I'm just back from the assembler who builds floor-care machines for a large household-goods manufacturer. They need a round robot vacuum cleaner that can also wet a mop, with a laser turret for mapping. Volume is 100,000 a year. The price aim is about €85 ex works with battery. Their customer reopens prices every January and they expect to give back 3% each time, so they want bought parts that several makers sell in the same size.

What it has to do:
- Pass under furniture 105 mm high and between chair legs 400 mm apart, brushes included.
- Sweep a strip at least 130 mm wide, and reach at least 5 mm past its right side to clean along skirting.
- Weigh no more than 4 kg full. Payload is 0.3 kg: at least 0.25 litre of dust and 0.12 litre of water.
- Run 1.4 hours at 33 W from a 14.8 V battery, with a fan rated 2,300 Pa.
- Drive at 0.25 m/s on short carpet; allow a fifth of its weight as drag.
- Keep driving when the floor under a wheel lies 15 mm lower, but stop when lifted.
- Scan the room five times a second, notice furniture by touch, and stop at stairs.

It works in homes with hair, dust and damp floors. EN 60335-2-2 applies.

Two things exist already. The dock gives 20 V, 1.2 A through contacts on the rear centre line, 35 and 47 mm above the floor, ground at the bottom, with a 38 kHz infrared beacon. The mop plate hangs in three recesses to its own drawing and takes water at four points, 59 and 80.5 mm either side of the centre line, 33 mm behind the machine's middle.

On our side: we mould plastics and assemble by hand. The machining cell can finish two moulded parts per robot at this rate, no more. The main line is short, so whatever can be built and tested on side benches should be.

**Design reasoning**

**Fitting everything under 105 mm**

I choose a 350 mm round body. With the side brush it is 359.5 mm wide, which leaves 20 mm a side between the chair legs. The deck lies 74 mm above the floor and the turret's cap 95 mm.

The mouth goes ahead of the wheels, the bin behind it, and the fan behind the bin. The blower's scroll is 70 mm across, but only 61 mm is free between the chassis floor and the deck, so it cannot stand on edge. It lies flat at the right rear over a shallow duct. The turret takes the rear centre and the pump the left.

The battery decides the balance. Two driven wheels and one front caster are the cheapest stable set, provided weight stays on the caster. With the 210 g pack at the front, 100 mm ahead of the axle, I estimate the centre of mass 11 mm ahead of the axle and 45 mm up. Moving the pack 100 mm behind the axle shifts it by 0.21 × 200 / 3.3 = 13 mm, and the robot sits on its tail. So the pack lies in front, under the main board, behind a screwed cover.

**Wheels that follow the floor**

At 4 kg the weight is 39 N, about 18 N on each wheel. A fifth of it as drag is 7.8 N, or 0.13 N m per wheel at the 34 mm tyre radius.

A 370-size brushed motor gives 3.5 mN m at 5,600 rpm. A 60:1 worm at 40% efficiency would leave 0.084 N m, too little. Four spur stages, (36/13)³ × 34/12 = 60.2, at about 75% overall give 0.158 N m and 93 rpm, or 0.33 m/s; the controller holds it to 0.25. The driver limits the current to 0.85 A, which holds the peak near 0.6 N m. The last mesh then carries 0.6 / 0.0136 = 44 N, about 42 MPa in the nylon pinion. Moist PA6 yields near 45 MPa, so the current limit must come down or the pinion be steel. Gear faces grow from 2.4 to 4.4 mm with the torque.

Fixed axles would lose grip as soon as the body rides up on something. A vertical slide would follow the floor, but its guides would stand open to hair beside the tyre. I use a swinging arm whose pivot is the motor's own axis: the moulded barrel round the motor is one journal, and the motor leads only twist through 30°. The axle drops 25 mm.

A tension spring on a 20 mm horn pulls 22 N with the wheel up. That is 22 × 19.3 / 53.5 = 8 N at the tyre, less than the wheel's load, so the arm rests on its upper stop and the body keeps its height. Fully down, about 7 N remains. A microswitch behind the horn acts in roughly the last 2 to 9 mm of drop and stops the motors.

**Picking up dirt and keeping the suction**

A floating brush head would need a flexible throat. I screw the roller's tunnel down and let twelve soft chevron blades bite 0.8 mm into the floor instead. The blades are 154.6 mm long. A 385-size motor through 6.8:1 gives 8 × 6.8 × 0.87 = 47 mN m at the roller, against the 45 I allow. Load and efficiency are guesses, so the torque must be measured on carpet.

Hair winds on rollers, so this one comes out without tools: two finger latches free the guard, and the roller swings off its coupler. The left end runs in a 686 ball bearing, the free end in a 683.

The throat meets the bin on a 45° face, so a bin lowered from above squeezes the foam there, from 4 to 2.8 mm. A TPE flap closes the inlet when the fan stops. The bin is clear polycarbonate with a welded top and a partition for water. Its chamber section is about 3,060 mm²; 47.5 mm of width gives 0.145 litre of water, and 140 mm gives 0.43 litre for dust, about 0.35 after filter and finger wells.

The side brush stands at the right front. Its 75 mm radius reaches 9.5 mm past the body.

**A turret without wires across the joint**

At 5.6 turns a second, one charge is 28,000 turns. Slip rings would wear, so power crosses between two coils and data by light. The coils need the middle, which rules out a motor under the head. It stands 47 mm to the side and drives through a round belt. One thin 6805 bearing surrounds the fixed coil and keeps the stack low.

Moulded ABS is not round enough for a press fit on so thin a bearing. I spend both machining operations here: the base's spigot is milled and the rotor's seat bored.

**Touching furniture and meeting stairs**

The bumper trips a light barrier after 1.2 mm of its 4 mm travel. Stopping from 0.25 m/s in the remaining 2.8 mm would take 11 m/s², beyond the tyres' grip, so the bumper lands on three chassis lugs. The side lugs have ramps that turn a sideways push backward.

A bumper that ended at the deck would let an edge 74 to 77.5 mm above the floor pass over it and meet the lid. So it carries a rim as high as the lid's top, 6 mm outside the lid's edge, which leaves 2 mm when the bumper is pushed right back. The rim has a 48 mm gap before the lid's 40 mm finger notch, as no finger could lift the lid otherwise.

The inner cliff sensors look down 28 mm ahead of the caster's contact. From 0.3 m/s, braking at 2 m/s² would take 22.5 mm, which leaves 5 mm, or 18 ms, to react. That is too little at the head of a staircase, so the controller holds the robot to 0.25 m/s: braking then takes 15.6 mm and leaves 12 mm, or 50 ms. Just after reversing, the caster points forward and only 12 mm remain in all, so the robot must creep until it has swung round.

**Parts for a moulding shop and a falling price**

Chassis, shell, bumper and wheel housings are injection-moulded PC-ABS, 3 mm in the chassis and 4 mm at its front. Their deep walls have draft. Chassis, shell and bumper carry bosses for thread-forming screws, of two diameters in all. The wheel arms' gear cases are glass-filled nylon, to hold the gear centres.

The price settles three choices. The wheel, roller, brush and turret motors are plain brushed sizes. The side-brush drive reuses the wheel drive's pinion, first and second gears. One gear cover fits both arms. Axles and caster stem are cold-headed; charging strips are stamped bronze.

Every module plugs into the main board. The cables to the rear pass outside the wheel housings and cross behind the bin. Dock, speaker and pump leads end side by side, so each has its own connector series: 20 V cannot reach the amplifier. The roller motor could draw 4.3 A stalled; the controller cuts it at 1.2 A, with a resettable fuse behind.

Wheel arms, roller drive, laser unit and bin are built on benches and can be tested there. Tunnel, wheels, side drive, pump, duct, rear wall, fan and board go into the chassis from above. Bin and shell follow, then laser unit, lid and trim. Bumper, battery, roller and guard come last. I draw the assembly as for service: on its back, wheels hanging, side brush off.

**Against the hand-over note**

- Height 95 mm, width with brush 359.5 mm: met. Bristles swing further out at the front, but they bend.
- Swept width: met, 151 mm at full blade height. Reach past the side: met, 9.5 mm.
- Mass: met on estimate, 3.3 kg plus 0.3 kg payload. Volumes: met, about 0.35 and 0.145 litre.
- Run time: 14.8 × 3.2 / 33 = 1.43 h against 1.4 by a new pack's nominal charge, but missed after 3% of ageing. The pack needs cells of about 3.5 Ah in the same size.
- Fan: met by its 2,300 Pa rating; suction at the mouth is to be tested.
- Speed and drag: met by calculation, 0.25 m/s as limited for the stairs and 0.158 against 0.13 N m, if the gears reach the assumed 75%.
- Floor 15 mm lower: not shown. On drawn sizes the switch acts after 16 mm of drop at the earliest, but under 0.5 mm of error at its lever uses up the spare 1 mm. The tolerances from horn to switch must be added up, and first parts checked. Stop when lifted: met by the same switches, pressed 0.8 mm past their last switching point.
- Scans: met, 5.6 a second. Touch: met from the front up to the lid's top, 77.5 mm above the floor, 1.2 mm to trip; a push from the side is to be tested. Missed for an edge 77.5 to 95 mm above the floor, which passes over the bumper and meets the turret unsensed, for a piece narrower than 48 mm that enters the rim's gap more than 74 mm above the floor and meets the lid, and for a foot less than about 18 mm high, which passes under the bumper. The turret's cover must give when pushed and trip a switch: how its four legs yield and spring back without touching the turning head, and where the switch sits, has still to be worked out. The rim's gap must close, so the lid needs another grip. Low feet are a question to the buyer: may they go unnoticed, as a lower bumper would catch on door strips? Stairs: to be tested at 0.25 m/s, because 18 ms at 0.3 m/s is short.
- Dock: heights and polarity met; the strips lie 0.1 to 0.2 mm below the rear wall's face, so the contact is to be tested, as is homing by the 38 kHz receivers front and rear. Mop water points: met, 59 and 80.5 mm out and 33 mm back. Mop recesses: to be tested with the plate.
- EN 60335-2-2: to be tested.
- Hair, dust and damp floors: to be tested, as the wheel axles have no seals.
- Two machined mouldings: met.
- Price: not costed; the parts list must be priced against €85 and 3% less each January. Shared gears, brushed motors, the common cover and trade-size bearings serve it. Second makers of the blower, range finder and coils have yet to be found.

Weak spots still open: with the lid wide open the centre of mass is only 1 to 2 mm ahead of the axle, and a full bin takes 1 mm of that, so a push sets the tail down. The lid must be lighter or stop sooner. The lid's strength near its hinge at 13 N needs a first article, as does the bumper strip's neck at the cliff windows. The guard's skids stand 3 mm above a hard floor, so high door strips need trying. The controller must hold forward acceleration well below 2 m/s², as the caster lifts at 9.81 × 9 / 45 = 2.0 with a full bin.

The model that follows still has a fixed turret cover. I hold back its release until that is changed, the other open points are settled and the buyer has answered on low feet.

design.py (build123d, millimetres) builds the pieces and their assembly, and ends with product, the parts list, where each made piece names the folder of its shop programs. Its other words: bodies: what moves as one, the first standing still; joins: how the copies of a body hold; joints: a tree, each at 0 in the pose drawn; loose: taken away before the rest moves; stops: copies that meet at the end of a range; couples: gears, screws, belts and cables; followers: pushed along until they touch; springs: their two ends; cables: drawn only; order: each copy with the way it comes from, and how far; show: about six seconds of the product at work; beside: lies by the product; limbs: a latch, tab or flap that bends as part of its piece; yearly: how many are made in a year; spec: the ratings, loads, sizes and flows of such a product; drives: what moves each axis; tools: tool points with their payload. Part 1 of 5:

FILE: design.py
"""Pieces and places are given in the robot's upright frame: x to its right, y forward, z up; it drives on the level z = TREAD."""
import math
from functools import cache

from build123d import *


# Moulding
WALL, THIN = 3.0, 1.8
DRAFT, LEAST_DRAFT = 1.0, 0.6
BOSS, PILOT, CLEAR = 6.0, 2.3, 3.2  # for 2.9 thread-forming screws
SMALL_BOSS, SMALL_PILOT, SMALL_CLEAR, SMALL_HEAD = 4.8, 1.75, 2.5, 4.7  # for 2.2 thread-forming screws
RIB = 1.8
PRESS, LAND = 0.08, 2.8  # interference of steel in plastic, and the length that grips
PIN_PLAY, GLUE = 0.04, 0.06  # play of pins that are shut in at both ends, and of a glued seat
SPIGOT, SMALL_SPIGOT, SPIGOT_RISE, SPIGOT_TAPER, SPIGOT_PLAY = 5.4, 4.4, 1.2, 20, 0.2  # screw bosses centre what they carry
FRONT_WALL, FRONT_WALL_Y = 4, 80  # floor and deck are stouter behind the bumper, which also keeps weight on the caster
LABEL_DEPTH = 0.3

# Underside: flat in the middle, rising to the rim
UNDERSIDE, FLAT_R, BLEND_R, DISH_ANGLE = 10, 112, 100, 14
FLOOR, SCREW_SEAT = UNDERSIDE + WALL, UNDERSIDE + 2.4
TREAD = 3  # tyres, caster, roller and lip meet the ground here while the arms lie at their upper stops
REAR_R, FRONT_R = 171, 159.5
SHOULDER = [(159.5, 2), (162, -1), (172, -7)]  # where the rear half steps out behind the bumper
RIM_TOP = 28  # rims and bosses that carry the modules
WELL_D, WELL_TOP = 10, 56
WELLS = [(s * x, y) for x, y in ((59.5, 136), (158, -34), (109, -103.5)) for s in (1, -1)] + [(0, -145)]
RECESS_Z = 22  # floor of the three guides for the mop plate
REAR_RECESS = [(17, -118, 4), (32.5, -175), (-32.5, -175), (-17, -118, 4)]
SIDE_RECESS = [(137, -60, 1), (133, -60, 1), (123.5, -82, 6), (123.5, -125), (141, -106)]
WINDOW_AT, WINDOW_SIZE, WINDOW_BEVEL = (0, -130), (26, 15), 3
ROW_Y = -33
ROW_OUTLETS, ROW_NOZZLES, ROW_DIMPLES, ROW_SCREWS = (-80.5, 80.5), (-59, 59), (-18.5, 18.5), (-45.5, 0, 45.5)
RATING_LABEL = [(46, 1, 1), (-42, 1), (-46, -3), (-46, -23, 1), (46, -23, 1)]
RAIL_SEAT = 14.5
CLIFF_R, CLIFF_ANGLES, CLIFF_SIZE, CLIFF_Z, CLIFF_TOP = 161, (28, 75.5, 104.5, 152), (27, 4.8), 19.5, 26.8
CLIFF_BAFFLE, CLIFF_SEAT = 2, CLIFF_TOP - 1  # a web of the chassis parts emitter from receiver, and the lens sits on it

# Battery bay
HATCH = [(72, 78.3), (72, 112, 5), (46, 124.5, 10), (-46, 124.5, 10), (-72, 112, 5), (-72, 78.3)]
HATCH_LABEL, HATCH_LABEL_AT = (52, 22), (41, 91)
HATCH_SCREWS = [(x, 76) for x in (-60, 0, 60)]  # under the guard
HOOK_X, HOOK_WIDTH, HOOK_REACH, HOOK_SLOPE = 27, 7, 2.5, 0.2  # two hooks carry the cover's front edge
BAY_Y, BAY_SIZE, BAY_TOP, BAY_END = 100, (143, 21), 53.5, 63.4  # the pack may be 1 longer or shorter and 0.6 higher
BATTERY_SIZE, BATTERY_X, BATTERY_Z = (133, 19, 37), -3.8, 14.5  # four 18650 cells, two by two
BATTERY_PAD = (100, 12, 3, 2)  # length, width, thickness and corners
PLUG_SIZE, PLUG_X, PLUG_LEVELS = (5.8, 14.8), 67.6, (23, 30, 39)  # its connector lies behind a partition of the bay
FRAME_TOP = 14.5

# Caster
CASTER_AT, CASTER_WELL_D, CASTER_ROOF, CASTER_SOCKET_TOP = (0, 136), 43.5, 33, 44
CASTER_TRAIL, CASTER_TURN = 8, 142
CASTER_D, CASTER_END_D, CASTER_LENGTH, CASTER_PIN = 22, 16.5, 22, 2.5
CASTER_Z = TREAD + CASTER_D / 2
STEM_D = 4

# Gears: teeth and modules
FINE, COARSE = 0.5, 0.8
PINION, WHEEL_GEAR, LAST_PINION, OUTPUT_GEAR = 13, 36, 12, 34
SHIFT, BACKLASH = 0.3, 0.15
FINE_STEP = FINE * (PINION + WHEEL_GEAR) / 2
COARSE_STEP = COARSE * (LAST_PINION + OUTPUT_GEAR) / 2
PINION_FACE, FIRST_FACE, SECOND_FACE, OUTPUT_FACE = 3.4, 2.4, 4.2, 4.4  # the faces grow with the torque
FIRST_STEP, SECOND_STEP = FIRST_FACE + 0.4, SECOND_FACE + 0.5
GEAR_PIN, GEAR_BORE = 2, 2.2

# Wheel modules; an arm's own frame has x from the motor to the axle and z outward
WHEEL_OPENING = [(107.5, -36.7, 2.5), (151.5, -36.7, 20), (151.5, 15, 60), (149.5, 49.5, 5), (107.5, 50.5, 2)]
TYRE_D, TYRE_WIDTH, TYRE_X, TREAD_BLOCKS, TREAD_DEPTH, HUB_D = 68, 18.5, 109, 20, 2.2, 60
ARM_X, PIVOT_Y, PIVOT_Z, ARM_DROP, ARM_SWING = 129, 53.5, 50.4, 44, 30  # swung up, the axles lie across the robot's middle
ARM_SHAFTS = [FINE_STEP * k for k in (1, 2, 3)]
ARM_LENGTH = ARM_SHAFTS[-1] + COARSE_STEP
DRUM_R, WAIST_R, ARM_SEAM, ARM_WIDTH = 17.5, 11.9, 9.5, 19
FIRST_LEVEL = 2.3
ARM_SCREWS = [(-9.5, 0), (30, 13.7), (30, -13.7)]
BARREL_D, BARREL_LENGTH, STUB_D = 28.4, 25, 6  # the arm's two journals
BARREL_SEAT_D, STUB_SEAT_D = BARREL_D - 0.2, STUB_D + 0.25  # the barrel tapers toward its seat
HORN_LENGTH, HORN_EYE, HORN_THICK, HORN_LEAN = 20, 3, 3.5, ARM_SWING / 2  # a wedge, whose rear flank stands upright while the wheel hangs out
HORN_SHOULDER, HORN_OUTER_X = 18, 142  # its wide root works the drop switch
HORN_STOP_Y = PIVOT_Y - HORN_EYE * math.cos(math.radians(HORN_LEAN)) - HORN_LENGTH * math.sin(math.radians(HORN_LEAN))
SPRING_X, SPRING_Z = 134.5, PIVOT_Z + HORN_LENGTH * math.cos(math.radians(HORN_LEAN))
SPRING_D, SPRING_WIRE, SPRING_FREE, SPRING_COILS, SPRING_LENGTH = 6.5, 0.9, 53.5, 48, 64  # the length between post and horn, round which its hooks reach
SPRING_TENSION = 4  # newtons, wound in
SPRING_HOOK_Y, SPRING_POST = HORN_STOP_Y - SPRING_LENGTH, (2.6, 3.2)  # the post's neck fits in the spring's loop
HOUSING_ROOF, HOUSING_TOP, CROWN_WALL = 62.5, 73.8, 1.4
HOUSING_SCREWS = [(113, -42.5), (101, 73), (157.5, -13)]
HOUSING_WEBS = [(113, -39.3), (105.5, 70), (154.1, -13)]  # where their bosses run into the rim
LEVER_FREE, LEVER_PRESSED = 10.5, 6.2  # the drop switch's lever, from its holes; it switches between 9 and 7 and bottoms at 5.2
DROP_SWITCH_AT, DROP_SWITCH_Z = (147.3, HORN_STOP_Y - LEVER_PRESSED), HOUSING_ROOF + 1.6
TERMINAL_PITCH = 5  # from the lever's root: common, normally open, normally closed
WALL_SENSOR_AT = (146.5, 18)

# Main roller and guard
ROLLER_Y, ROLLER_Z, ROLLER_BITE = 53, 22.5, 0.8
ROLLER_R = ROLLER_Z - TREAD + ROLLER_BITE  # the blades bend on the ground
ROLLER_FROM, ROLLER_TO = -74.5, 83
BLADES, BLADE_THICK, BLADE_TWIST, SLEEVE_R = 12, 1.2, 50, 13.6
BLADE_SETBACK, BLADE_BEVEL = 1.3, 3.5  # at the free end the blades clear the guard's edge and corners
CORE_R, CORE_TAPER = 12, 0.55
TUNNEL_R, TUNNEL_LEFT, TUNNEL_RIGHT = 21, -77.5, 93.5
ROLLER_TILT, ROLLER_PIVOT = 13, (ROLLER_FROM, ROLLER_Y, ROLLER_Z - 5)  # the roller swings off its coupler, out of the mouth
TUNNEL_SCREWS = [(x, 27.3) for x in (-64, 64, 88)]
TUNNEL_PEGS, PEG_D = [(x, 8) for x in (-61, 61)], 2.4
GEAR_CASE_LUGS = [(26.5, 19), (80, 19)]  # y, z
THROAT_AT, THROAT_SIZE, THROAT_GAP = (24.8, 42.8), (76, 21.5), 2.8  # y, z of a face at 45 degrees
ROLLER_PINION, ROLLER_WHEEL, ROLLER_LAST_PINION, ROLLER_GEAR = 12, 44, 13, 24
ROLLER_TRAIN_ANGLE = 57.5
ROLLER_IDLER = COARSE * (ROLLER_LAST_PINION + ROLLER_GEAR) / 2
ROLLER_MOTOR = ROLLER_IDLER + COARSE * (ROLLER_PINION + ROLLER_WHEEL) / 2
ROLLER_CASE_DEPTH, ROLLER_CASE_SCREWS = 13.2, [(24, 20.8), (8, -21.7)]
GUARD = [(75, 78, 4), (100.3, 61.5, 5), (100.3, 14.5, 4), (51, 14.5, 3), (46, 7, 4)]
GUARD_OPENING = [(82.5, 34.5), (82.5, 66, 2), (76.5, 71, 2), (-71.5, 71, 2), (-77.5, 66, 2), (-77.5, 34.5)]
GUARD_FACE, GUARD_BACK = 7.5, 9.9
FINGER_POCKET = [(27.5, 9.7, 2), (46.5, 9.7, 7.5), (46.5, 25.7, 7.5), (27.5, 25.7, 2)]
SKID = [(88, 20, 1), (94.5, 20, 1), (94.5, 57.5, 1), (88, 63, 1)]
SKID_BUMP = [(88.6, 22, 1.5), (93.9, 22, 1.5), (93.9, 30, 1.5), (88.6, 30, 1.5)]
LATCH_Y, LATCH_KNOB_X, LATCH_TRAVEL = 19.5, 35, 4
LATCH_FROM, LATCH_TO, LATCH_WIDTH, LATCH_TOP, LATCH_SEAT = 25, 52, 7.5, 17.9, 8
LATCH_SCREWS = [(0, 0), (21, -8.2), (-21, -8.2)]  # from the middle between the bolts
TOE_X, TOE_SLANT, TOE_RISE, MOUTH_CORNER_Y, MOUTH_REAR_Y = 90.3, 0.6, 2, 65.5, 7.2  # the guard's front hooks

# Side brush drive
SIDE_AT, SIDE_SQUARE, SIDE_TURN = (109.5, 102.5), 6, 55
BOWL_CENTRE, BOWL_R, BOWL_SEAT = (118.2, 112, -76.8), 100, 23.4
SIDE_WAYS = (150, 250, 355)  # from each shaft to the next, toward the motor
SIDE_LEVEL, SIDE_COVER_TOP = 29.3, 45.3
SIDE_SCREWS = [(83.8, 123), (78.8, 89.6)]

# Bumper
BUMPER_R, BUMPER_WALL, BUMPER_FOOT, BUMPER_FLANGE_R = 175, 3.5, 24.5, 165
BUMPER_TRAVEL, BUMPER_SWAY, BUMPER_TRIP = 4, 3, 1.2  # backward, sideways, and until a flag cuts its beam
BUMPER_RIM_R, BUMPER_GAP = 171, 48  # a rim as high as the lid, clear of it when pushed, and its gap before the lid's finger notch
BUMPER_END = [(160, 5.5), (177, -2.5)]
STRIP_R, STRIP_SCREW_R, STRIP_SCREW_ANGLES = 164.4, 171.5, (6.7, 37, 67, 113, 143, 173.3)
GUIDE_UNDER = BUMPER_FOOT + 0.3  # the bumper's strip slides under three lugs of the chassis
BUMPER_STOP_Y = BUMPER_R - BUMPER_WALL - BUMPER_TRAVEL - 0.2  # the middle one stops its nose
# each side lug lies between two dogs of the strip; its rear ramp turns a push from the side backward, and both ramps centre the bumper
LUG_ROOT, LUG_KNEE, LUG_TIP, LUG_REAR, LUG_FRONT, LUG_SLANT = 157.5, 164.6, 168.3, 10, 12.5, 1 / 3
SIDE_LUG = [(LUG_ROOT, LUG_REAR - LUG_KNEE + LUG_ROOT), (LUG_KNEE, LUG_REAR), (LUG_TIP, LUG_REAR), (LUG_TIP, LUG_FRONT),
            (LUG_ROOT, LUG_FRONT + LUG_SLANT * (LUG_TIP - LUG_ROOT))]
FLAG_X, FLAG_Z, BUMP_SENSOR_Y = 33, 64.5, 152.5
WIRE_D, WIRE_Y, WIRE_ROOT, WIRE_KNEE, WIRE_TIP, WIRE_SCREW = 1.0, 153.5, 14, (56, 156.5), (60, 160.6), (5, 155.6)

# Top shell, lid and rear wall
SHELL_R, SHELL_FOOT, SKIRT, DECK = 174, 21.5, 2.8, 77
DECK_UNDER = DECK - WALL
REAR_WALL_ANGLE, REAR_WALL_TOP, REAR_WALL_TAB = 51, 62, 31
REAR_WALL_SCREW_R, REAR_WALL_SCREW_ANGLES = 163, (228, 262, 278, 316)
VENT_LEVELS, VENT_SPAN, VENT_HEIGHT = (37, 42, 47, 52, 57), (46, 116), 2.2
CONTACT_LEVELS, CONTACT_ANGLE, CONTACT_WIDTH, CONTACT_THICK, CONTACT_R = (38, 50), 11, 5, 0.4, 173.2
LID_R, LID_UNDER, LID_TOP, TOP_EDGE = 165, 77.3, 80.5, 2
LID_PANEL, LID_PANEL_Y, LID_SPINE = 2, -60, 24  # thin ahead of the hinge band and beside a spine, so that the robot stands while the lid is open
HINGE_X, HINGE_Y, HINGE_Z, KNUCKLE = 88, -100, 77.5, 10
LID_OPENS, TRIM_EDGE = 100, HINGE_Y - 3.8
TAIL_X, TAIL_LENGTH, TAIL_THICK, TAIL_DIP = (48, 76), 14, 4, 25  # the open lid's two tails dip so far, against the deck
MAGNET_AT = (0, 62)
BUTTON_Y, BUTTON_PITCH, BUTTON_SIZE = 116, 18, (18, 38)
PAD_SCREWS = [(x, BUTTON_Y) for x in (-24, 24)]
TRIM_SCREWS = [(s * x, y) for x, y in ((HINGE_X, -118), (25, -152)) for s in (1, -1)]
TRIM_SEAT, SCREW_CAP = DECK + 1.2, (7, 0.4)

# Laser turret
TURRET_AT, TURRET_R, TURRET_TOP = (0, -100), 39, 98
TURRET_LEG_R, TURRET_LEG_ANGLES = 36, (40, 140, 220, 320)
TURRET_BASE_Z, TURRET_BEARING_Z, TURRET_PLATFORM, TURRET_HEAD_R = 63, 66.5, 78, 30
TURRET_MOTOR_X, TURRET_MOTOR_TURN = -47, 40
LASER_BOARD, LASER_BOARD_Z, LASER_BOARD_SCREWS = (-17, 17, -27, 18, 5), 60, [(-8.6, 8.6), (8.6, -8.6)]  # hangs under the base, its parts downward
LASER_SOCKET, LASER_MOTOR_PADS = (4, LASER_BOARD[3]), [(-14, -19), (-14, -16.5)]
BELT_Z, BELT_D, BELT_SMALL, BELT_LARGE = 68.7, 1.5, 9.5, 55

# Bin, duct, fan, pump and speaker
BIN_HALF, BIN_REAR, BIN_FRONT, BIN_BOTTOM, BIN_TOP, TANK_WALL_X = 98, -47, 36, 19.5, 70, -46
CATCH_WIDTH, CATCH_FOOT, CATCH_ROOT, CATCH_SCREW, CATCH_OPENS = 16, 52, 54.4, (0, 48), 6
OUTLET_Z, OUTLET_SIZE = 45, (66, 22)
VALVE_AT, FILLER_AT = (-76, -16), (-76, 5)
DUCT = [(-45, -50, 3), (-45, -72, 8), (40, -130, 15), (82, -130, 24), (82, -50, 3)]
DUCT_FOOT, DUCT_TOP, PLENUM_TOP = 20, 30.2, 63
DUCT_GASKET, GASKET_THICK, GASKET_GAP = (0.9, -2.3), 3, 2
DUCT_SCREWS = [(-49.5, -60), (86.5, -62), (2, -109.5)]
FAN_AT, FAN_R, FAN_Z, FAN_TURN = (55, -103), 35, 33, -50
FAN_SCREWS = [(93, -86), (31, -137)]
PUMP_AT, PUMP_Z = (-72, -100), 23
RAIL_SPIGOT_X, RAIL_SPIGOT_Z, RAIL_BORE = -67, 2.1, 1.5
PUMP_SCREWS = [(PUMP_AT[0] + x, PUMP_AT[1]) for x in (-16, 16)]  # 32 apart, as the pump's ears
SPEAKER_R, SPEAKER_ANGLE, SPEAKER_Z = 160, 244, 42
REAR_BOARD_Z, REAR_BOARD_SCREWS = 31, [(x, -128) for x in (-18, 18)]
HOMING_Z, HOMING_SCREWS, HOMING_WINDOW = 51, [(x, -164) for x in (-12, 12)], (25, 6, 57)  # the receivers that guide it backward onto the dock

# Main board
BOARD = [(-22, 72), (72, 72), (72, 128), (52, 128, 2), (52, 147), (42, 157), (-42, 157), (-52, 147), (-52, 128, 2), (-92, 128), (-106, 116), (-106, 82),
         (-97, 82), (-97, 92, 2), (-22, 92, 2)]
BOARD_Z, BOARD_THICK = 58, 1.6
BOARD_TOP = BOARD_Z + BOARD_THICK
BOARD_SCREWS = [(36, 121.5), (-36, 121.5), (56, 85), (4, 85)]
BUTTONS = [(0, BUTTON_Y + s * BUTTON_PITCH / 2) for s in (1, -1)]
KEY_HEIGHT = 5
DOCK_SOCKET_Y, DOCK_PITCH, SPEAKER_SOCKET_Y = 100, 2.5, 92.8
SOCKETS = {  # mouth on the board's edge, and the way that it faces
    "battery": (72, 110, 0), "side motor": (72, 96, 0), "front right": (66, 128, 90), "front left": (-72, 128, 90),
    "homing": (-106, 110, 180), "dock": (-106, DOCK_SOCKET_Y, 180), "speaker": (-106, SPEAKER_SOCKET_Y, 180), "pump": (-106, 86.4, 180),
    "roller": (-22, 85.5, 180), "right sensors": (60, 72, 270), "fan": (44, 72, 270), "laser": (31, 72, 270), "mop": (19, 72, 270),
    "right wheel": (6, 72, 270), "left wheel": (-10.5, 72, 270)}
SOCKET_Z = BOARD_TOP + 2.4


# ---------------------------------------------------------------- sketches and features

def polar(radius, angle, origin=(0, 0)):
    return origin[0] + radius * math.cos(math.radians(angle)), origin[1] + radius * math.sin(math.radians(angle))


def flipped(points):
    """The same points on the other side of the centre line."""
    return [(-p[0], *p[1:]) for p in reversed(points)]


def both(points):
    return [*points, *flipped(points)]


def grown(points, grow):
    """Corners (x, y) or (x, y, radius), moved outward by grow: each as a point and its radius."""
    turning = sum(a[0] * b[1] - b[0] * a[1] for a, b in zip(points, points[1:] + points[:1]))
    points = points if turning > 0 else points[::-1]
    corners = []
    for before, here, after in zip(points[-1:] + points[:-1], points, points[1:] + points[:1]):
        coming, going = (Vector(b[0] - a[0], b[1] - a[1]).normalized() for a, b in ((before, here), (here, after)))
        out = Vector(coming.Y + going.Y, -coming.X - going.X) / (1 + coming.dot(going))
        radius = max(here[2] + grow * math.copysign(1, coming.cross(going).Z), 0.6) if len(here) > 2 else 0
        corners.append((Vector(here[0], here[1]) + out * grow, radius))
    return corners


def outline(points, grow=0.0):
    """A polygon with rounded corners."""
    corners = grown(points, grow)
    with BuildSketch() as sketch:
        Polygon(*[corner for corner, _ in corners], align=None)
        for corner, radius in corners:
            if radius:
                fillet(sketch.vertices().sort_by_distance(corner)[0], radius)
    return sketch.sketch


def rect(x0, x1, y0, y1, radius=0.0):
    return outline([(x, y, radius) if radius else (x, y) for x, y in ((x0, y0), (x1, y0), (x1, y1), (x0, y1))])


def plate(size, at=(0, 0), radius=0.0, grow=0.0):
    """A rectangle by its size and middle."""
    return rect(at[0] - size[0] / 2 - grow, at[0] + size[0] / 2 + grow, at[1] - size[1] / 2 - grow, at[1] + size[1] / 2 + grow, radius)


def disc(d, *spots, bore=0.0):
    with BuildSketch() as sketch:
        with Locations(*(spots or [(0, 0)])):
            Circle(d / 2)
            if bore:
                Circle(bore / 2, mode=Mode.SUBTRACT)
    return sketch.sketch


def link(a, ra, b, rb):
    """Two circles and the tangents between them."""
    way = math.degrees(math.atan2(b[1] - a[1], b[0] - a[0]))
    spread = math.degrees(math.acos((ra - rb) / math.dist(a, b)))
    with BuildSketch() as sketch:
        with BuildLine():
            near = ThreePointArc(polar(ra, way + spread, a), polar(ra, way + 180, a), polar(ra, way - spread, a))
            far = ThreePointArc(polar(rb, way - spread, b), polar(rb, way, b), polar(rb, way + spread, b))
            Line(near @ 1, far @ 0)
            Line(far @ 1, near @ 0)
        make_face()
    return sketch.sketch


def prism(shape, z0, z1, draft=DRAFT):
    """The sketch at z0, carried to z1 and narrowing by the draft; a negative draft widens it."""
    solids = []
    for face in shape.faces():
        solid = Solid.extrude(Pos(0, 0, z0) * face, (0, 0, z1 - z0))
        sides = [side for side in solid.faces() if abs(side.normal_at().Z) < 0.5]
        solids.append(solid.draft(sides, Plane((0, 0, z0), z_dir=(0, 0, z1 - z0)), draft) if draft else solid)
    return Part(Compound(solids).wrapped)


def pad(shape, z0, z1, draft=DRAFT):
    add(prism(shape, z0, z1, draft))


def pocket(shape, z0, z1, draft=DRAFT):
    add(prism(shape, z0, z1, draft), mode=Mode.SUBTRACT)


def pilots(d, spots, mouth, end):
    """Holes for thread-forming screws."""
    pocket(disc(d, *spots), mouth, end, LEAST_DRAFT)


def seat(shape, floor, mouth, lead_in=DRAFT, grip=LAND):
    """A press seat: a land without draft at the floor, and a lead-in from there to the mouth."""
    land = floor + math.copysign(grip, mouth - floor)
    pocket(shape, floor, land, 0)
    pocket(shape, land, mouth, -lead_in)


def spigots(d, spots, foot):
    """Cones on top of screw bosses."""
    pad(disc(d, *spots), foot, foot + SPIGOT_RISE, SPIGOT_TAPER)


def spigot_seats(d, spots, mouth):
    pocket(disc(d + SPIGOT_PLAY, *spots), mouth, mouth + SPIGOT_RISE + 0.05, SPIGOT_TAPER)


def pin_seat(d, spot, mouth, floor):
    """A blind hole for a gear's pin, with a lead-in."""
    pocket(disc(d + PIN_PLAY, spot), mouth, floor, 0)
    pocket(disc(d + 0.8, spot), mouth, mouth + math.copysign(0.5, floor - mouth), 40)


def turned(points):
    """A solid of revolution about z from corners (r, z) or (r, z, radius)."""
    with BuildPart() as solid:
        revolve(Plane.XZ * outline(points), Axis.Z)
    return solid.part


def along_x(shape, x0, x1, draft=0.0):
    """A prism of a sketch in (y, z)."""
    return Plane.YZ * prism(shape, x0, x1, draft)


def along_y(shape, y0, y1, draft=0.0):
    """A prism of a sketch in (x, z)."""
    return Plane.XZ * prism(shape, -y0, -y1, draft)


def sector(start, end, radius=300):
    return outline([(0, 0), *(polar(radius, start + (end - start) * k / 4) for k in range(5))])


def on_rim(radius, angle):
    """A place on a circle about the robot's centre, with its y pointing outward."""
    return Pos(*polar(radius, angle)) * Rot(0, 0, angle - 90)


def gear_outline(module, teeth, shift):
    """Involute teeth of 20 degrees, one of them on +x; each flank is an arc through three points of the involute."""
    pressure = math.radians(20)
    pitch = module * teeth / 2
    base, tip, root = pitch * math.cos(pressure), pitch + module * (0.95 + shift), pitch - module * (1.25 - shift)

    def half_angle(r):
        roll = math.acos(min(base / r, 1))
        on_pitch = (math.pi / 2 + 2 * shift * math.tan(pressure) - BACKLASH) / teeth
        return math.degrees(on_pitch + math.tan(pressure) - pressure - math.tan(roll) + roll)

    radii = (root, (max(base, root) + tip) / 2, tip)
    edges = []
    for k in range(teeth):
        middle = 360 * k / teeth
        rising = [polar(r, middle - half_angle(r)) for r in radii]
        falling = [polar(r, middle + half_angle(r)) for r in reversed(radii)]
        edges += [Edge.make_three_point_arc(*rising), Edge.make_line(rising[-1], falling[0]), Edge.make_three_point_arc(*falling),
                  Edge.make_line(falling[-1], polar(root, middle + 360 / teeth - half_angle(root)))]
    return Sketch([Face(Wire(edges))])


def cogs(count, root_r, root_half, tip_r, tip_half):
    """A ring of straight-sided blocks; root_half and tip_half are half a block's angle."""
    edges, pitch = [], 360 / count
    for k in range(count):
        tip = [polar(tip_r, k * pitch + a) for a in (-tip_half, 0, tip_half)]
        gap = [polar(root_r, k * pitch + a) for a in (root_half, pitch / 2, pitch - root_half)]
        edges += [Edge.make_line(polar(root_r, k * pitch - root_half), tip[0]), Edge.make_three_point_arc(*tip), Edge.make_line(tip[2], gap[0]),
                  Edge.make_three_point_arc(*gap)]
    return Sketch([Face(Wire(edges))])


def meshing(turn, teeth, way, other_teeth):
    """The turn of a gear that lies in the direction way from a gear with that turn, so that tooth meets gap."""
    return way + 180 - (180 - (way - turn) * teeth) / other_teeth


# ---------------------------------------------------------------- chassis

SIDE_SHAFTS = [SIDE_AT]
for step, heading in zip((COARSE_STEP, FINE_STEP, FINE_STEP), SIDE_WAYS):
    SIDE_SHAFTS.append(polar(step, heading, SIDE_SHAFTS[-1]))
SIDE_GEAR_TOPS = [SIDE_LEVEL + OUTPUT_FACE + rise for rise in (0, SECOND_STEP, SECOND_STEP + FIRST_STEP)]
SIDE_BOSS_TOPS = (SIDE_LEVEL - 0.2, SIDE_GEAR_TOPS[1] - SECOND_FACE - 0.1)
SIDE_MOTOR_TURN, SIDE_BUSH_Z = 100, SIDE_LEVEL - 8.2
REAR_WALL_SCREWS = [polar(REAR_WALL_SCREW_R, a) for a in REAR_WALL_SCREW_ANGLES]
STRIP_SCREWS = [polar(STRIP_SCREW_R, a) for a in STRIP_SCREW_ANGLES]
WHEEL_ROOM = [(107.2, -37, 2.8), (151.8, -37, 20.3), (151.8, 15, 60), (149.8, 50.3, 3), (143, 50.3), (143, 69, 3), (107.2, 69, 3)]


BAY_RIB_TOP, RIB_TOP = BIN_BOTTOM - 0.4, RIM_TOP - 2
FLOOR_RIBS = [((-105, -4), (105, -4), BAY_RIB_TOP), ((-62, -18), (105, -18), BAY_RIB_TOP),
              *[((x, ROW_Y + 8), (x, 1.5), BAY_RIB_TOP) for x in (-62, -22, 22, 62)],
              *[((s * a, b), (s * c, d), RIB_TOP) for s in (1, -1) for a, b, c, d in ((105, -108, 88, -145), (53.4, 136, 23.2, 136), (110, -97.5, 113, -44.6))],
              ((-72.3, BAY_Y), (-122.6, BAY_Y), RIB_TOP), ((-45, -78), (-45, -163.6), RIB_TOP)]


def underside(r):
    """Height of the underside at that radius."""
    angle = math.radians(DISH_ANGLE)
    on_blend = min(max(r - FLAT_R, 0), BLEND_R * math.sin(angle))
    return UNDERSIDE + BLEND_R - math.sqrt(BLEND_R**2 - on_blend**2) + max(r - FLAT_R - on_blend, 0) * math.tan(angle)


@cache
def below(lift, reach=185):
    """All that lies under the underside, when that is moved inward by lift."""
    blend = BLEND_R - lift
    start, middle, end = (polar(blend, a - 90, (FLAT_R, UNDERSIDE + BLEND_R)) for a in (0, DISH_ANGLE / 2, DISH_ANGLE))
    edge = (reach, end[1] + (reach - end[0]) * math.tan(math.radians(DISH_ANGLE)))
    with BuildPart() as solid:
        with BuildSketch(Plane.XZ):
            with BuildLine():
                Polyline(end, edge, (reach, -40), (0, -40), (0, start[1]), start)
                ThreePointArc(start, middle, end)
            make_face()
        revolve(axis=Axis.Z)
    return solid.part.rotate(Axis.Z, 270)


def bowl(grow):
    return Pos(*BOWL_CENTRE) * Rot(0, 90, 0) * Solid.make_sphere(BOWL_R + grow)


def chassis_plan():
    """The rear half, the narrower front half behind the bumper, and the lobe under the side brush."""
    rear = disc(2 * REAR_R) & outline(both([*SHOULDER, (180, -180)]))
    return rear + disc(2 * FRONT_R) + disc(34.6, SIDE_AT) + disc(CASTER_WELL_D + 5.4, CASTER_AT)


def side_gear_plan(grow):
    out, last, first, motor = SIDE_SHAFTS
    return link(out, 15 + grow, last, 10.2 + grow) + link(first, 10.2 + grow, motor, 11.3 + grow) + link(last, 10.1 + grow, first, 10.1 + grow)


def mouth_plan(grow=0.0):
    """The opening under the guard: roller, its two ends and the latches."""
    return outline(both([(72.3, 78.6), (72.3, 73.6), (83.5, 72.7), (83.5, MOUTH_CORNER_Y), (93.5, MOUTH_CORNER_Y), (93.5, 31.5), (48.8, 31.5),
                         (48.8, MOUTH_REAR_Y, 7.5)]), grow)


def lead_window():
    """Where the battery's leads leave its bay."""
    return prism(rect(65, 76, BAY_Y - 4, BAY_Y + 4), BAY_TOP + 3, BAY_TOP - 7.5, 3)


def hook_seat(y):
    """Height at which the battery cover's hooks lie on the chassis; they slide in along the slope of the underside."""
    return FRAME_TOP + HOOK_SLOPE * (y - HATCH[2][1] - 0.4)


def at_hooks(points, grow=0.0):
    return [along_x(outline(points), x - HOOK_WIDTH / 2 - grow, x + HOOK_WIDTH / 2 + grow) for x in (HOOK_X, -HOOK_X)]


def hook_windows():
    rear, edge, end = (HATCH[2][1] + y for y in (-6, 0.4, 3.5))
    return at_hooks([(rear, UNDERSIDE + 1), (edge, UNDERSIDE + 1), (edge, hook_seat(edge)), (end, hook_seat(end)), (end, 20), (rear, 20)], 0.3)


def cliff_windows(grow):
    """Emitter and receiver each have their own."""
    length, width = (CLIFF_SIZE[0] - CLIFF_BAFFLE) / 2, CLIFF_SIZE[1]
    return Sketch() + [plate((length, width), (s * (length + CLIFF_BAFFLE) / 2, 0), 1, grow) for s in (1, -1)]


@cache
def make_chassis():
    root = UNDERSIDE - 1
    recesses = [REAR_RECESS, SIDE_RECESS, flipped(SIDE_RECESS)]
    outlets, nozzles, dimples = ([(x, ROW_Y) for x in row] for row in (ROW_OUTLETS, ROW_NOZZLES, ROW_DIMPLES))
    sunk = [*[(x, ROW_Y) for x in ROW_SCREWS], *TUNNEL_SCREWS]
    with BuildPart() as chassis:
        add(below(WALL))
        add(below(FRONT_WALL) & prism(rect(-180, 180, FRONT_WALL_Y, 180), root, 40, 0))
        with BuildPart():  # rims round the edge, the wheels, the side brush's gears and the duct
            pad(disc(2 * REAR_R + 1, bore=2 * REAR_R - 4.6) & rect(-180, 180, -180, -3), root, RIM_TOP - 1.5, LEAST_DRAFT)
            pad(disc(2 * FRONT_R + 1, bore=2 * FRONT_R - 4.6) & rect(-180, 180, -5, 180), root, RIM_TOP - 1.2, LEAST_DRAFT)
            for side in (list, flipped):
                pad(outline(side(WHEEL_ROOM), 2.4) - outline(side(WHEEL_ROOM), -0.15), root, RIM_TOP, LEAST_DRAFT)
            pad(side_gear_plan(2.1) - side_gear_plan(-0.2), root, RIM_TOP, LEAST_DRAFT)
            pad(outline(DUCT, DUCT_GASKET[0] + 0.1) - outline(DUCT, DUCT_GASKET[1]), root, DUCT_FOOT - GASKET_GAP)
        with BuildPart():  # walls of the wells, of the battery bay and of the recesses
            pad(disc(WELL_D + 4.8, *WELLS), root, WELL_TOP, LEAST_DRAFT)
            pad(disc(WELL_D + 0.6, *WELLS), WELL_TOP, WELL_TOP + 1.6)
            pad(disc(CASTER_WELL_D + 4.8, CASTER_AT) + rect(-13, 13, 111, 118), root, CASTER_ROOF + 2.2)
            pad(plate(BAY_SIZE, (0, BAY_Y), 4, 2.3), root, BAY_TOP + 2.2, LEAST_DRAFT)
            for recess in recesses:
                pad(outline(recess, 2.3), root, RECESS_Z + 2.3)
            add(prism(outline(HATCH, 2.6), root, 25, LEAST_DRAFT) & below(4.5))
            pad((mouth_plan(2.2) & rect(-80, 87, 0, 80) + rect(76, 96, 0, 36)) + rect(83, 87, 66, 75), root, FRAME_TOP, 0)
            pad(disc(8.6, *TUNNEL_SCREWS) + rect(-88, 88, ROW_Y - 6.5, ROW_Y + 6.5, 6) + disc(12, VALVE_AT), root, RAIL_SEAT, 0)
        with BuildPart():  # bosses and posts
            pad(disc(8.6, CASTER_AT) + disc(BOSS, *both([WIRE_SCREW])) + disc(4.4, *both([(WIRE_ROOT, WIRE_Y - 1.4)])), CASTER_ROOF, CASTER_SOCKET_TOP)
            pad(disc(2, *both([(WIRE_ROOT, WIRE_Y - 1.5)])), CASTER_SOCKET_TOP, CASTER_SOCKET_TOP + 2.5, 0)
            pad(disc(8, *BOARD_SCREWS), root, BOARD_Z, LEAST_DRAFT)
            pad(plate((2, 16), (-64, BAY_Y)) + plate((12, 2), (0, BAY_Y + 6)), BAY_TOP + 1, BOARD_Z)
            for spot, rim in zip(both(HOUSING_SCREWS), both(HOUSING_WEBS)):
                pad(link(spot, BOSS / 2 + 0.3, rim, 1.9), root, RIM_TOP, LEAST_DRAFT)
            for spot, heading in zip(SIDE_SCREWS, (311, 45)):
                pad(link(spot, 2.7, polar(2, heading, spot), 2.3), root, RIM_TOP, LEAST_DRAFT)
            pad(disc(BOSS + 0.4, *DUCT_SCREWS), root, DUCT_FOOT)
            for d, spots, foot in ((SPIGOT, both(HOUSING_SCREWS), RIM_TOP), (SPIGOT, DUCT_SCREWS, DUCT_FOOT), (SMALL_SPIGOT, SIDE_SCREWS, RIM_TOP)):
                spigots(d, spots, foot)
            pad(disc(PEG_D, *TUNNEL_PEGS), UNDERSIDE + 1, FRAME_TOP + 1, 0)
            pad(disc(PEG_D, *TUNNEL_PEGS), FRAME_TOP + 1, FRAME_TOP + 3, 15)
            pad(disc(BOSS, *PUMP_SCREWS), root, PUMP_Z)
            pad(disc(BOSS + 0.4, *FAN_SCREWS), root, FAN_Z, LEAST_DRAFT)
            pad(disc(BOSS + 0.4, *REAR_WALL_SCREWS), root, REAR_WALL_TAB, LEAST_DRAFT)
            pad(disc(SMALL_BOSS, *REAR_BOARD_SCREWS), root, REAR_BOARD_Z)
            pad(disc(SMALL_BOSS + 0.8, *HOMING_SCREWS), root, HOMING_Z, LEAST_DRAFT)
            for shaft, top in zip(SIDE_SHAFTS[1:3], SIDE_BOSS_TOPS):
                pad(disc(4.6, shaft), root, top, LEAST_DRAFT)
            add(on_rim(SPEAKER_R + 0.4, SPEAKER_ANGLE) * prism(plate((33, 3.2)), root, SPEAKER_Z, LEAST_DRAFT))
        with BuildPart():  # ribs
            for start, end, top in FLOOR_RIBS:
                pad(link(start, RIB / 2, end, RIB / 2), root, top, LEAST_DRAFT)
        with BuildPart():  # the floor rises over the side brush's bowl
            add(bowl(WALL) & prism(disc(110, SIDE_AT), root, 30, 0))
            pad(disc(30, SIDE_AT), 18, BOWL_SEAT + WALL)
        add(prism(chassis_plan(), root - 1, 60, LEAST_DRAFT), mode=Mode.INTERSECT)
        add(below(0), mode=Mode.SUBTRACT)
        add(bowl(0), mode=Mode.SUBTRACT)
        pocket(disc(26.5, SIDE_AT), 17, BOWL_SEAT, 5)
        with BuildPart():  # collar of the side brush, frames of the cliff sensors, guides of the bumper, saddles of the wheel arms
            pad(disc(16.6, SIDE_AT), BOWL_SEAT + 0.5, SIDE_BUSH_Z - 1.1, 2)
            pad(disc(16.6, SIDE_AT), BOWL_SEAT + 0.5, SIDE_LEVEL - 0.3)
            pad(disc(16, SIDE_AT, bore=12.8), SIDE_BUSH_Z - 1, SIDE_BUSH_Z - 2, 2)  # reaches into the brush's hub, against hair
            for angle in CLIFF_ANGLES:
                add(on_rim(CLIFF_R, angle) * prism(plate(CLIFF_SIZE, (0, 0), 2, 1.6), CLIFF_Z + 1.5, RIM_TOP))
                add(on_rim(CLIFF_R, angle) * prism(plate((CLIFF_BAFFLE + 0.15, CLIFF_SIZE[1] + 1)), CLIFF_Z + 1.6, CLIFF_Z, 0))
            pad(rect(-9, 9, 158.5, BUMPER_STOP_Y, 1.5), GUIDE_UNDER, RIM_TOP - 1.2, 0)
            pad(outline(SIDE_LUG) + outline(flipped(SIDE_LUG)), GUIDE_UNDER, RIM_TOP - 0.2, 0)
            for s in (1, -1):
                pad(plate((2.8, STUB_D - 0.2), (s * (WHEEL_ROOM[4][0] + 1.4), PIVOT_Y)), RIM_TOP - 1, PIVOT_Z - 2, LEAST_DRAFT)
                pad(plate((2, BARREL_D - 0.6), (s * (WHEEL_ROOM[0][0] - 1.1), PIVOT_Y)), RIM_TOP, PIVOT_Z - 8, LEAST_DRAFT)

        with BuildPart(mode=Mode.SUBTRACT):  # openings and recesses of the underside
            pad(outline(WHEEL_OPENING) + outline(flipped(WHEEL_OPENING)), root, RIM_TOP - 4, 0)
            add(prism(outline(HATCH, 0.4) - disc(CASTER_WELL_D + 1.8, CASTER_AT), root, 25, 0) & below(2.2))
            pad(mouth_plan(), root, FRAME_TOP + 0.5, 0)
            pad(plate(BAY_SIZE, (0, BAY_Y), 2), root, BAY_TOP, LEAST_DRAFT)
            pad(disc(CASTER_WELL_D + 0.1, CASTER_AT), root, CASTER_ROOF)
            for recess in recesses:
                pad(outline(recess), root, RECESS_Z, 2)
            pad(disc(WELL_D + 0.2, *WELLS), root, WELL_TOP - WALL, LEAST_DRAFT)
            pad(disc(4.2, *BOARD_SCREWS), root, BOARD_Z - 12, LEAST_DRAFT)
        with BuildPart(mode=Mode.SUBTRACT):  # the row of outlets, dimples and screws; seats for windows and stem
            pad(disc(9.2, *outlets, bore=6.8), root, UNDERSIDE + 1.5, 3)
            pad(disc(7, *outlets), root, UNDERSIDE + 0.8, 0)
            pad(disc(6.8, *dimples) + disc(6.8, *nozzles, bore=3.4), root, UNDERSIDE + 2, 3)
            pad(disc(3.8, *nozzles), root, UNDERSIDE + 1.2, 0)
            pad(outline(RATING_LABEL), root, UNDERSIDE + LABEL_DEPTH, 0)
            pad(disc(SMALL_HEAD, *sunk), root, SCREW_SEAT, 0)
            pad(disc(SMALL_CLEAR, *sunk) + disc(1.2, *outlets, *nozzles), root, FRAME_TOP + 1, 0)
            pad(plate(WINDOW_SIZE, WINDOW_AT, 2.5), RECESS_Z - 1, RECESS_Z + 4, 0)
            pad(disc(STEM_D + 0.4, CASTER_AT), CASTER_ROOF, CASTER_SOCKET_TOP, LEAST_DRAFT)
            pad(disc(CLEAR, *WELLS), WELL_TOP - 4, WELL_TOP + 1, 0)
            pad(disc(BOSS + 0.4, *WELLS), WELL_TOP, WELL_TOP + 2, -SPIGOT_TAPER)  # funnels for the top shell's posts
            for angle in CLIFF_ANGLES:
                add(on_rim(CLIFF_R, angle) * prism(cliff_windows(-0.01), CLIFF_SEAT, 15, LEAST_DRAFT))
                add(on_rim(CLIFF_R, angle) * prism(plate(CLIFF_SIZE, (0, 0), 1, 0.1), CLIFF_SEAT, RIM_TOP + 1, -8))
        with BuildPart(mode=Mode.SUBTRACT):  # pilot holes, slots and seats inside
            for spots, top in ((both(HOUSING_SCREWS), RIM_TOP), (DUCT_SCREWS, DUCT_FOOT), (PUMP_SCREWS, PUMP_Z), (FAN_SCREWS, FAN_Z)):
                for spot in spots:
                    pad(disc(PILOT, spot), top + SPIGOT_RISE, max(top - 8.5, underside(math.hypot(*spot) + 1) + 1.6), LEAST_DRAFT)
            pad(disc(PILOT, *REAR_WALL_SCREWS), REAR_WALL_TAB, RECESS_Z + 1.6, LEAST_DRAFT)
            pad(disc(SMALL_PILOT, *HOMING_SCREWS), HOMING_Z, HOMING_Z - 6.5, LEAST_DRAFT)
            pad(disc(PILOT, *both([WIRE_SCREW])), CASTER_SOCKET_TOP, CASTER_ROOF + 1.6, LEAST_DRAFT)
            pad(disc(PILOT, *BOARD_SCREWS), BOARD_Z, BOARD_Z - 10, LEAST_DRAFT)
            pad(disc(SMALL_PILOT, *SIDE_SCREWS), RIM_TOP + SPIGOT_RISE, RIM_TOP - 5, LEAST_DRAFT)
            pad(disc(SMALL_PILOT, *REAR_BOARD_SCREWS), REAR_BOARD_Z, RECESS_Z + 2, LEAST_DRAFT)
            pad(disc(8 + GLUE, VALVE_AT), RAIL_SEAT + 1, UNDERSIDE + 2, 0)
            add([lead_window(), *hook_windows()])
            for d, reach in ((28 + GLUE, 0), (24, 4)):  # cradle for the speaker's rim, and the way for its sound
                add(on_rim(SPEAKER_R, SPEAKER_ANGLE) * along_y(disc(d, (0, SPEAKER_Z)), -4, reach))
            for s in (1, -1):
                add(along_x(disc(STUB_SEAT_D, (PIVOT_Y, PIVOT_Z)), s * 141, s * 147))
                add(along_x(disc(BARREL_SEAT_D, (PIVOT_Y, PIVOT_Z)), s * 103, s * 109))
        beads = (outline(REAR_RECESS, 1) - outline(REAR_RECESS, -1.9)) & (rect(13.6, 30, -130, -110) + rect(-30, -13.6, -130, -110))
        pad(beads, RECESS_Z + 0.5, RECESS_Z - 3, 2)  # in the rear guide's corners
        # a partition keeps the battery off its connector, which ribs hold against it
        pad(rect(BAY_END, BAY_END + 1.5, BAY_Y - BAY_SIZE[1] / 2 - 1, BAY_Y + BAY_SIZE[1] / 2 + 1), BAY_TOP + 0.5, PLUG_LEVELS[1] - 1, LEAST_DRAFT)
        for s in (1, -1):
            pad(rect(PLUG_X + PLUG_SIZE[0] / 2 - 0.15, BAY_SIZE[0] / 2 + 1, BAY_Y + s * 5, BAY_Y + s * (5 + RIB)), BAY_TOP + 0.5, PLUG_LEVELS[1], LEAST_DRAFT)
        seat(disc(12 - PRESS, SIDE_AT), SIDE_BUSH_Z, SIDE_LEVEL, 10, 7)  # sintered bush 8 x 12 x 8, between a lip and the gear
        pocket(disc(8.8, SIDE_AT), SIDE_BUSH_Z + 1, SIDE_BUSH_Z - 2, 0)
        for shaft, top in zip(SIDE_SHAFTS[1:3], SIDE_BOSS_TOPS):
            pin_seat(GEAR_PIN, shaft, top, SIDE_PIN_FOOT)
    return chassis.part


@cache
def make_battery_cover():
    """Hooked in at the front and screwed at the rear."""
    edge, tip = HATCH[2][1], HATCH[2][1] + HOOK_REACH
    under = lambda y: (y, hook_seat(y) + 0.1)
    hook = [(edge - 2.2, UNDERSIDE + 2), (edge, UNDERSIDE + 2), under(edge), under(tip - 0.6), (tip, hook_seat(tip) + 0.6), (tip, 17), (edge - 2.1, 17)]
    with BuildPart() as cover:
        pad(outline(HATCH) - disc(CASTER_WELL_D + 2.6, CASTER_AT), UNDERSIDE - 1, 25, 0)
        add(below(2.2) - below(0), mode=Mode.INTERSECT)
        for spot in both([HATCH_LABEL_AT]):
            add(prism(plate(HATCH_LABEL, spot, 1), UNDERSIDE - 1, 25, 0) & below(LABEL_DEPTH), mode=Mode.SUBTRACT)
        pad(rect(-72, 72, 73.7, 78.4), UNDERSIDE, FRAME_TOP, 0)  # screwed bar under the guard
        for x, y in HATCH_SCREWS:
            pocket(link((x, y), SMALL_HEAD / 2, (x, y - 5), SMALL_HEAD / 2), UNDERSIDE - 1, SCREW_SEAT, 0)
        pocket(disc(SMALL_CLEAR, *HATCH_SCREWS), UNDERSIDE, FRAME_TOP + 1, 0)
        add(at_hooks(hook))
        for x in (-50, -17, 17, 50):
            pad(rect(x - 0.7, x + 0.7, BAY_Y - 6.5, BAY_Y + 3.5), UNDERSIDE + 2, BATTERY_Z, 0)  # ribs under the battery
    return cover.part

@cache
def make_battery_pad():
    """Foam under the bay's roof that presses the battery onto the cover."""
    with BuildPart() as foam:
        pad(plate(BATTERY_PAD[:2], (0, 0), BATTERY_PAD[3]), 0, BATTERY_PAD[2], 0)
    return foam.part


@cache
def make_rear_window():
    end = -WINDOW_SIZE[0] / 2
    with BuildPart() as window:
        pad(plate(WINDOW_SIZE, (0, 0), 2.3, -0.2), 0.2, 2.3, 0)
        add(along_y(outline([(end, 0), (end + WINDOW_BEVEL + 0.5, 0), (end, 1.4)]), -10, 10), mode=Mode.SUBTRACT)  # its left end is bevelled
        pad(plate((WINDOW_SIZE[0] + 3, WINDOW_SIZE[1] - 2), (0, 0.8), 2), 2.3, 3.5, 0)
    return window.part


@cache
def make_cliff_lens():
    """Two clear cups, for the emitter and the receiver; the bridge that joins them sits on the chassis' baffle."""
    height, bridge = CLIFF_TOP - CLIFF_Z, CLIFF_SEAT - CLIFF_Z
    with BuildPart() as lens:
        pad(cliff_windows(-GLUE), bridge, 0, LEAST_DRAFT)
        chamfer(lens.edges().group_by(Axis.Z)[0], 0.3)
        pad(plate(CLIFF_SIZE, (0, 0), 1, -GLUE), bridge, height, 0)
        pocket(plate((10.6, 2.6), (7.2, 0), 0.5) + plate((10.6, 2.6), (-7.2, 0), 0.5), height, 1.2, LEAST_DRAFT)
    return lens.part


@cache
def make_water_rail():
    """Channel over the row of outlets, fed by the pump."""
    posts = [(x, 0) for x in ROW_SCREWS]
    with BuildPart() as rail:
        pad(rect(-86, 86, -6, 6, 5.5), 0, 3, 0)
        pad(plate((6.4, 6), (RAIL_SPIGOT_X, -3.4), 1), 0, 4.4)
        pad(disc(SMALL_BOSS, *posts), 2.5, 4.7, 0)
        pocket(rect(-83, 83, -4.4, 4.4, 3) - disc(SMALL_BOSS + 0.4, *posts), 0, 1.5, 0)
        pilots(SMALL_PILOT, posts, 0, 4.7)
        pocket(plate((3.4, 3), (RAIL_SPIGOT_X, -3.3), 0.6), 0, 2.95, 0)
        add(along_y(disc(3.3, (RAIL_SPIGOT_X, RAIL_SPIGOT_Z)), -6, -13, DRAFT))  # spigot for a tube 2 x 4
        add(along_y(disc(RAIL_BORE, (RAIL_SPIGOT_X, RAIL_SPIGOT_Z)), -4, -14), mode=Mode.SUBTRACT)
    return rail.part


# ---------------------------------------------------------------- bumper

def bumper_plan():
    return outline(both([(0.1, 190), (190, 190), (190, BUMPER_END[1][1]), *reversed(BUMPER_END)][1:]))


def bumper_inside(z):
    return BUMPER_R - BUMPER_WALL - (z - BUMPER_FOOT) * math.tan(math.radians(LEAST_DRAFT))


STRIP_BOSS_TOP, FLANGE_UNDER = BUMPER_FOOT + 7.5, DECK_UNDER + 0.3
FRONT_WINDOW = (34, 9, 64.5)  # width, height and level of the dock receiver's window
SIDE_WINDOW = (22, 9, 67.5)  # the wall sensor's
PANE_SEAT_R, PANE_LEDGE, PANE_PLAY = 172.8, 0.9, 0.15  # each pane lies in a rebate, with room round it for glue and its gate's stub


def front_window(grow, reach=180):
    return along_y(plate(FRONT_WINDOW[:2], (0, FRONT_WINDOW[2]), 2.5 + grow, grow), reach, 169)


def side_window(grow, reach=180):
    return along_x(plate(SIDE_WINDOW[:2], (WALL_SENSOR_AT[1], SIDE_WINDOW[2]), 2.5 + grow, grow), reach, 167)


def rebated(window, *reach, seat_r=PANE_SEAT_R):
    """A window with a ledge behind its pane."""
    return window(0, *reach) - prism(disc(2 * seat_r), 0, DECK, 0) + window(-PANE_LEDGE, *reach)


@cache
def make_bumper():
    with BuildPart() as bumper:
        add(turned([(BUMPER_R - BUMPER_WALL, BUMPER_FOOT), (BUMPER_R, BUMPER_FOOT), (bumper_inside(LID_TOP) + BUMPER_WALL, LID_TOP, TOP_EDGE),
                    (BUMPER_RIM_R + 0.1, LID_TOP, 0.8), (BUMPER_RIM_R, DECK), (BUMPER_FLANGE_R, DECK),
                    (BUMPER_FLANGE_R, FLANGE_UNDER), (bumper_inside(FLANGE_UNDER), FLANGE_UNDER, 1)]).rotate(Axis.Z, 270))
        pad(disc(SMALL_BOSS + 0.2, *STRIP_SCREWS), STRIP_BOSS_TOP, BUMPER_FOOT, LEAST_DRAFT)
        for s in (1, -1):  # flags for the two light barriers
            add(along_y(plate((2, 4), (s * FLAG_X, FLAG_Z)), 170, BUMP_SENSOR_Y + BUMPER_TRIP, LEAST_DRAFT))
        add(prism(bumper_plan(), BUMPER_FOOT, LID_TOP + 1, LEAST_DRAFT), mode=Mode.INTERSECT)
        # the way for a finger to the lid, sloping at its outer edge
        add(turned([(160, DECK), (BUMPER_RIM_R + 1, DECK), (180, DECK - 4), (180, LID_TOP + 1), (160, LID_TOP + 1)])
            & prism(rect(-BUMPER_GAP / 2, BUMPER_GAP / 2, 150, 190), LID_TOP + 1, DECK - 5), mode=Mode.SUBTRACT)
        pilots(SMALL_PILOT, STRIP_SCREWS, BUMPER_FOOT, BUMPER_FOOT + 6.2)
        add([rebated(front_window), rebated(side_window)], mode=Mode.SUBTRACT)
    return bumper.part


def window_pane(solid):
    """The part of a prism that lies in the bumper's rebate."""
    return solid & prism(disc(2 * (bumper_inside(DECK) + BUMPER_WALL), bore=2 * PANE_SEAT_R), BUMPER_FOOT, DECK, 0).rotate(Axis.Z, 270)


@cache
def make_front_pane():
    """Infrared pane."""
    with BuildPart() as pane:
        add(window_pane(front_window(-PANE_PLAY)))
    return pane.part


@cache
def make_side_pane():
    """Infrared pane."""
    with BuildPart() as pane:
        add(window_pane(side_window(-PANE_PLAY)))
    return pane.part


STRIP_SEAT = BUMPER_FOOT - 1.2


@cache
def make_bumper_strip():
    with BuildPart() as strip:
        add(turned([(STRIP_R, 20.7, 0.8), (BUMPER_R - 0.1, 22, 2), (BUMPER_R, BUMPER_FOOT), (STRIP_R - 0.1, BUMPER_FOOT)]).rotate(Axis.Z, 270))
        add(prism(bumper_plan(), BUMPER_FOOT, 20), mode=Mode.INTERSECT)
        for angle in CLIFF_ANGLES:
            add(on_rim(CLIFF_R, angle) * prism(rect(-20, 20, -10, 10, 7), BUMPER_FOOT, 20, -DRAFT), mode=Mode.SUBTRACT)
        pocket(disc(43.2, SIDE_AT), BUMPER_FOOT, 20, -DRAFT)
        pocket(disc(SMALL_HEAD, *STRIP_SCREWS), 20, STRIP_SEAT, 0)
        pocket(disc(SMALL_CLEAR, *STRIP_SCREWS), 20, BUMPER_FOOT + 1, 0)
        ahead = lambda x, back=0: (x, LUG_FRONT + BUMPER_TRAVEL + LUG_SLANT * (LUG_TIP - x) + back)
        front_dog = [ahead(LUG_KNEE - 0.8), ahead(LUG_KNEE + 2.7), ahead(LUG_KNEE + 2.7, 5), ahead(LUG_KNEE - 0.8, 4)]
        for s, side in ((1, list), (-1, flipped)):  # dogs behind and ahead of the chassis' side lugs
            pad(rect(s * LUG_KNEE, s * (LUG_KNEE + 3.6), LUG_REAR - 5.5, LUG_REAR) + outline(side(front_dog)), BUMPER_FOOT - 0.5, RIM_TOP - 0.6, 0)
    return strip.part


WIRE_BEND_R, WIRE_PRELOAD = 6, 4
WIRE_HOOK_R = WIRE_SCREW[1] - WIRE_Y
WIRE_END = (WIRE_SCREW[0] + 3, WIRE_SCREW[1] + WIRE_HOOK_R)
WIRE_CORNERS = [(WIRE_SCREW[0], WIRE_Y), (WIRE_ROOT + 2, WIRE_Y), WIRE_KNEE, WIRE_TIP]
WIRE_Z = CASTER_SOCKET_TOP + WIRE_D / 2


@cache
def make_bumper_spring():
    """Spring wire that hooks round a screw; it bends over a peg, and its tip pushes one side of the bumper forward."""
    with BuildPart() as spring:
        with BuildLine() as path:
            hook = CenterArc(WIRE_SCREW, WIRE_HOOK_R, 90, 180)
            tail = Line(WIRE_END, hook @ 0)
            FilletPolyline(*WIRE_CORNERS, radius=WIRE_BEND_R)
        with BuildSketch(Plane(tail @ 0, z_dir=tail % 0)):
            Circle(WIRE_D / 2)
        sweep(path=path.wire())
    return spring.part


# ---------------------------------------------------------------- top shell, rear wall, lid and trim

def shell_outside(z):
    return SHELL_R - (z - SHELL_FOOT) * math.tan(math.radians(LEAST_DRAFT))


def about_turret(points):
    return [(TURRET_AT[0] + x, TURRET_AT[1] + y) for x, y in points]


TURRET_LEGS = [polar(TURRET_LEG_R, a) for a in TURRET_LEG_ANGLES]
TURRET_SCREWS = [TURRET_LEGS[k] for k in (0, 1, 3)]  # under three of the cover's legs
TURRET_MOTOR_AT = polar(TURRET_MOTOR_X, TURRET_MOTOR_TURN)
TAIL_STOP_Y = HINGE_Y + (TAIL_THICK / 2 + (HINGE_Z - DECK_UNDER) * math.cos(math.radians(TAIL_DIP))) / math.sin(math.radians(TAIL_DIP))
TAIL_TIP = polar(TAIL_LENGTH, -TAIL_DIP - LID_OPENS, (HINGE_Y, HINGE_Z))
BIN_PLAN = [(-BIN_HALF, BIN_REAR, 8), (BIN_HALF, BIN_REAR, 8), (BIN_HALF, BIN_FRONT, 8), (-BIN_HALF, BIN_FRONT, 8)]
BAY_FOOT, INNER_WALL_FOOT, PAD_Z = 30, 47, 68.5


def button_plan(grow):
    return link(BUTTONS[0], BUTTON_SIZE[0] / 2 + grow, BUTTONS[1], BUTTON_SIZE[0] / 2 + grow)


def laser_plan(grow):
    """The laser unit's base: head, motor and three ears."""
    return link((0, 0), 31 + 2 * grow, TURRET_MOTOR_AT, 14 + grow) + [link((x, y), 3.6 + grow, (0.7 * x, 0.7 * y), 3.6 + grow) for x, y in TURRET_SCREWS]


def laser_well():
    return prism(Pos(*TURRET_AT) * laser_plan(0.9), DECK + 1, TURRET_BASE_Z, LEAST_DRAFT)


def catch_notch():
    """Through the deck and the bay's front wall."""
    return prism(rect(-CATCH_WIDTH / 2 - 0.6, CATCH_WIDTH / 2 + 0.6, BIN_FRONT - 3, BIN_FRONT + 8), DECK + 1, CATCH_FOOT - 1, LEAST_DRAFT)
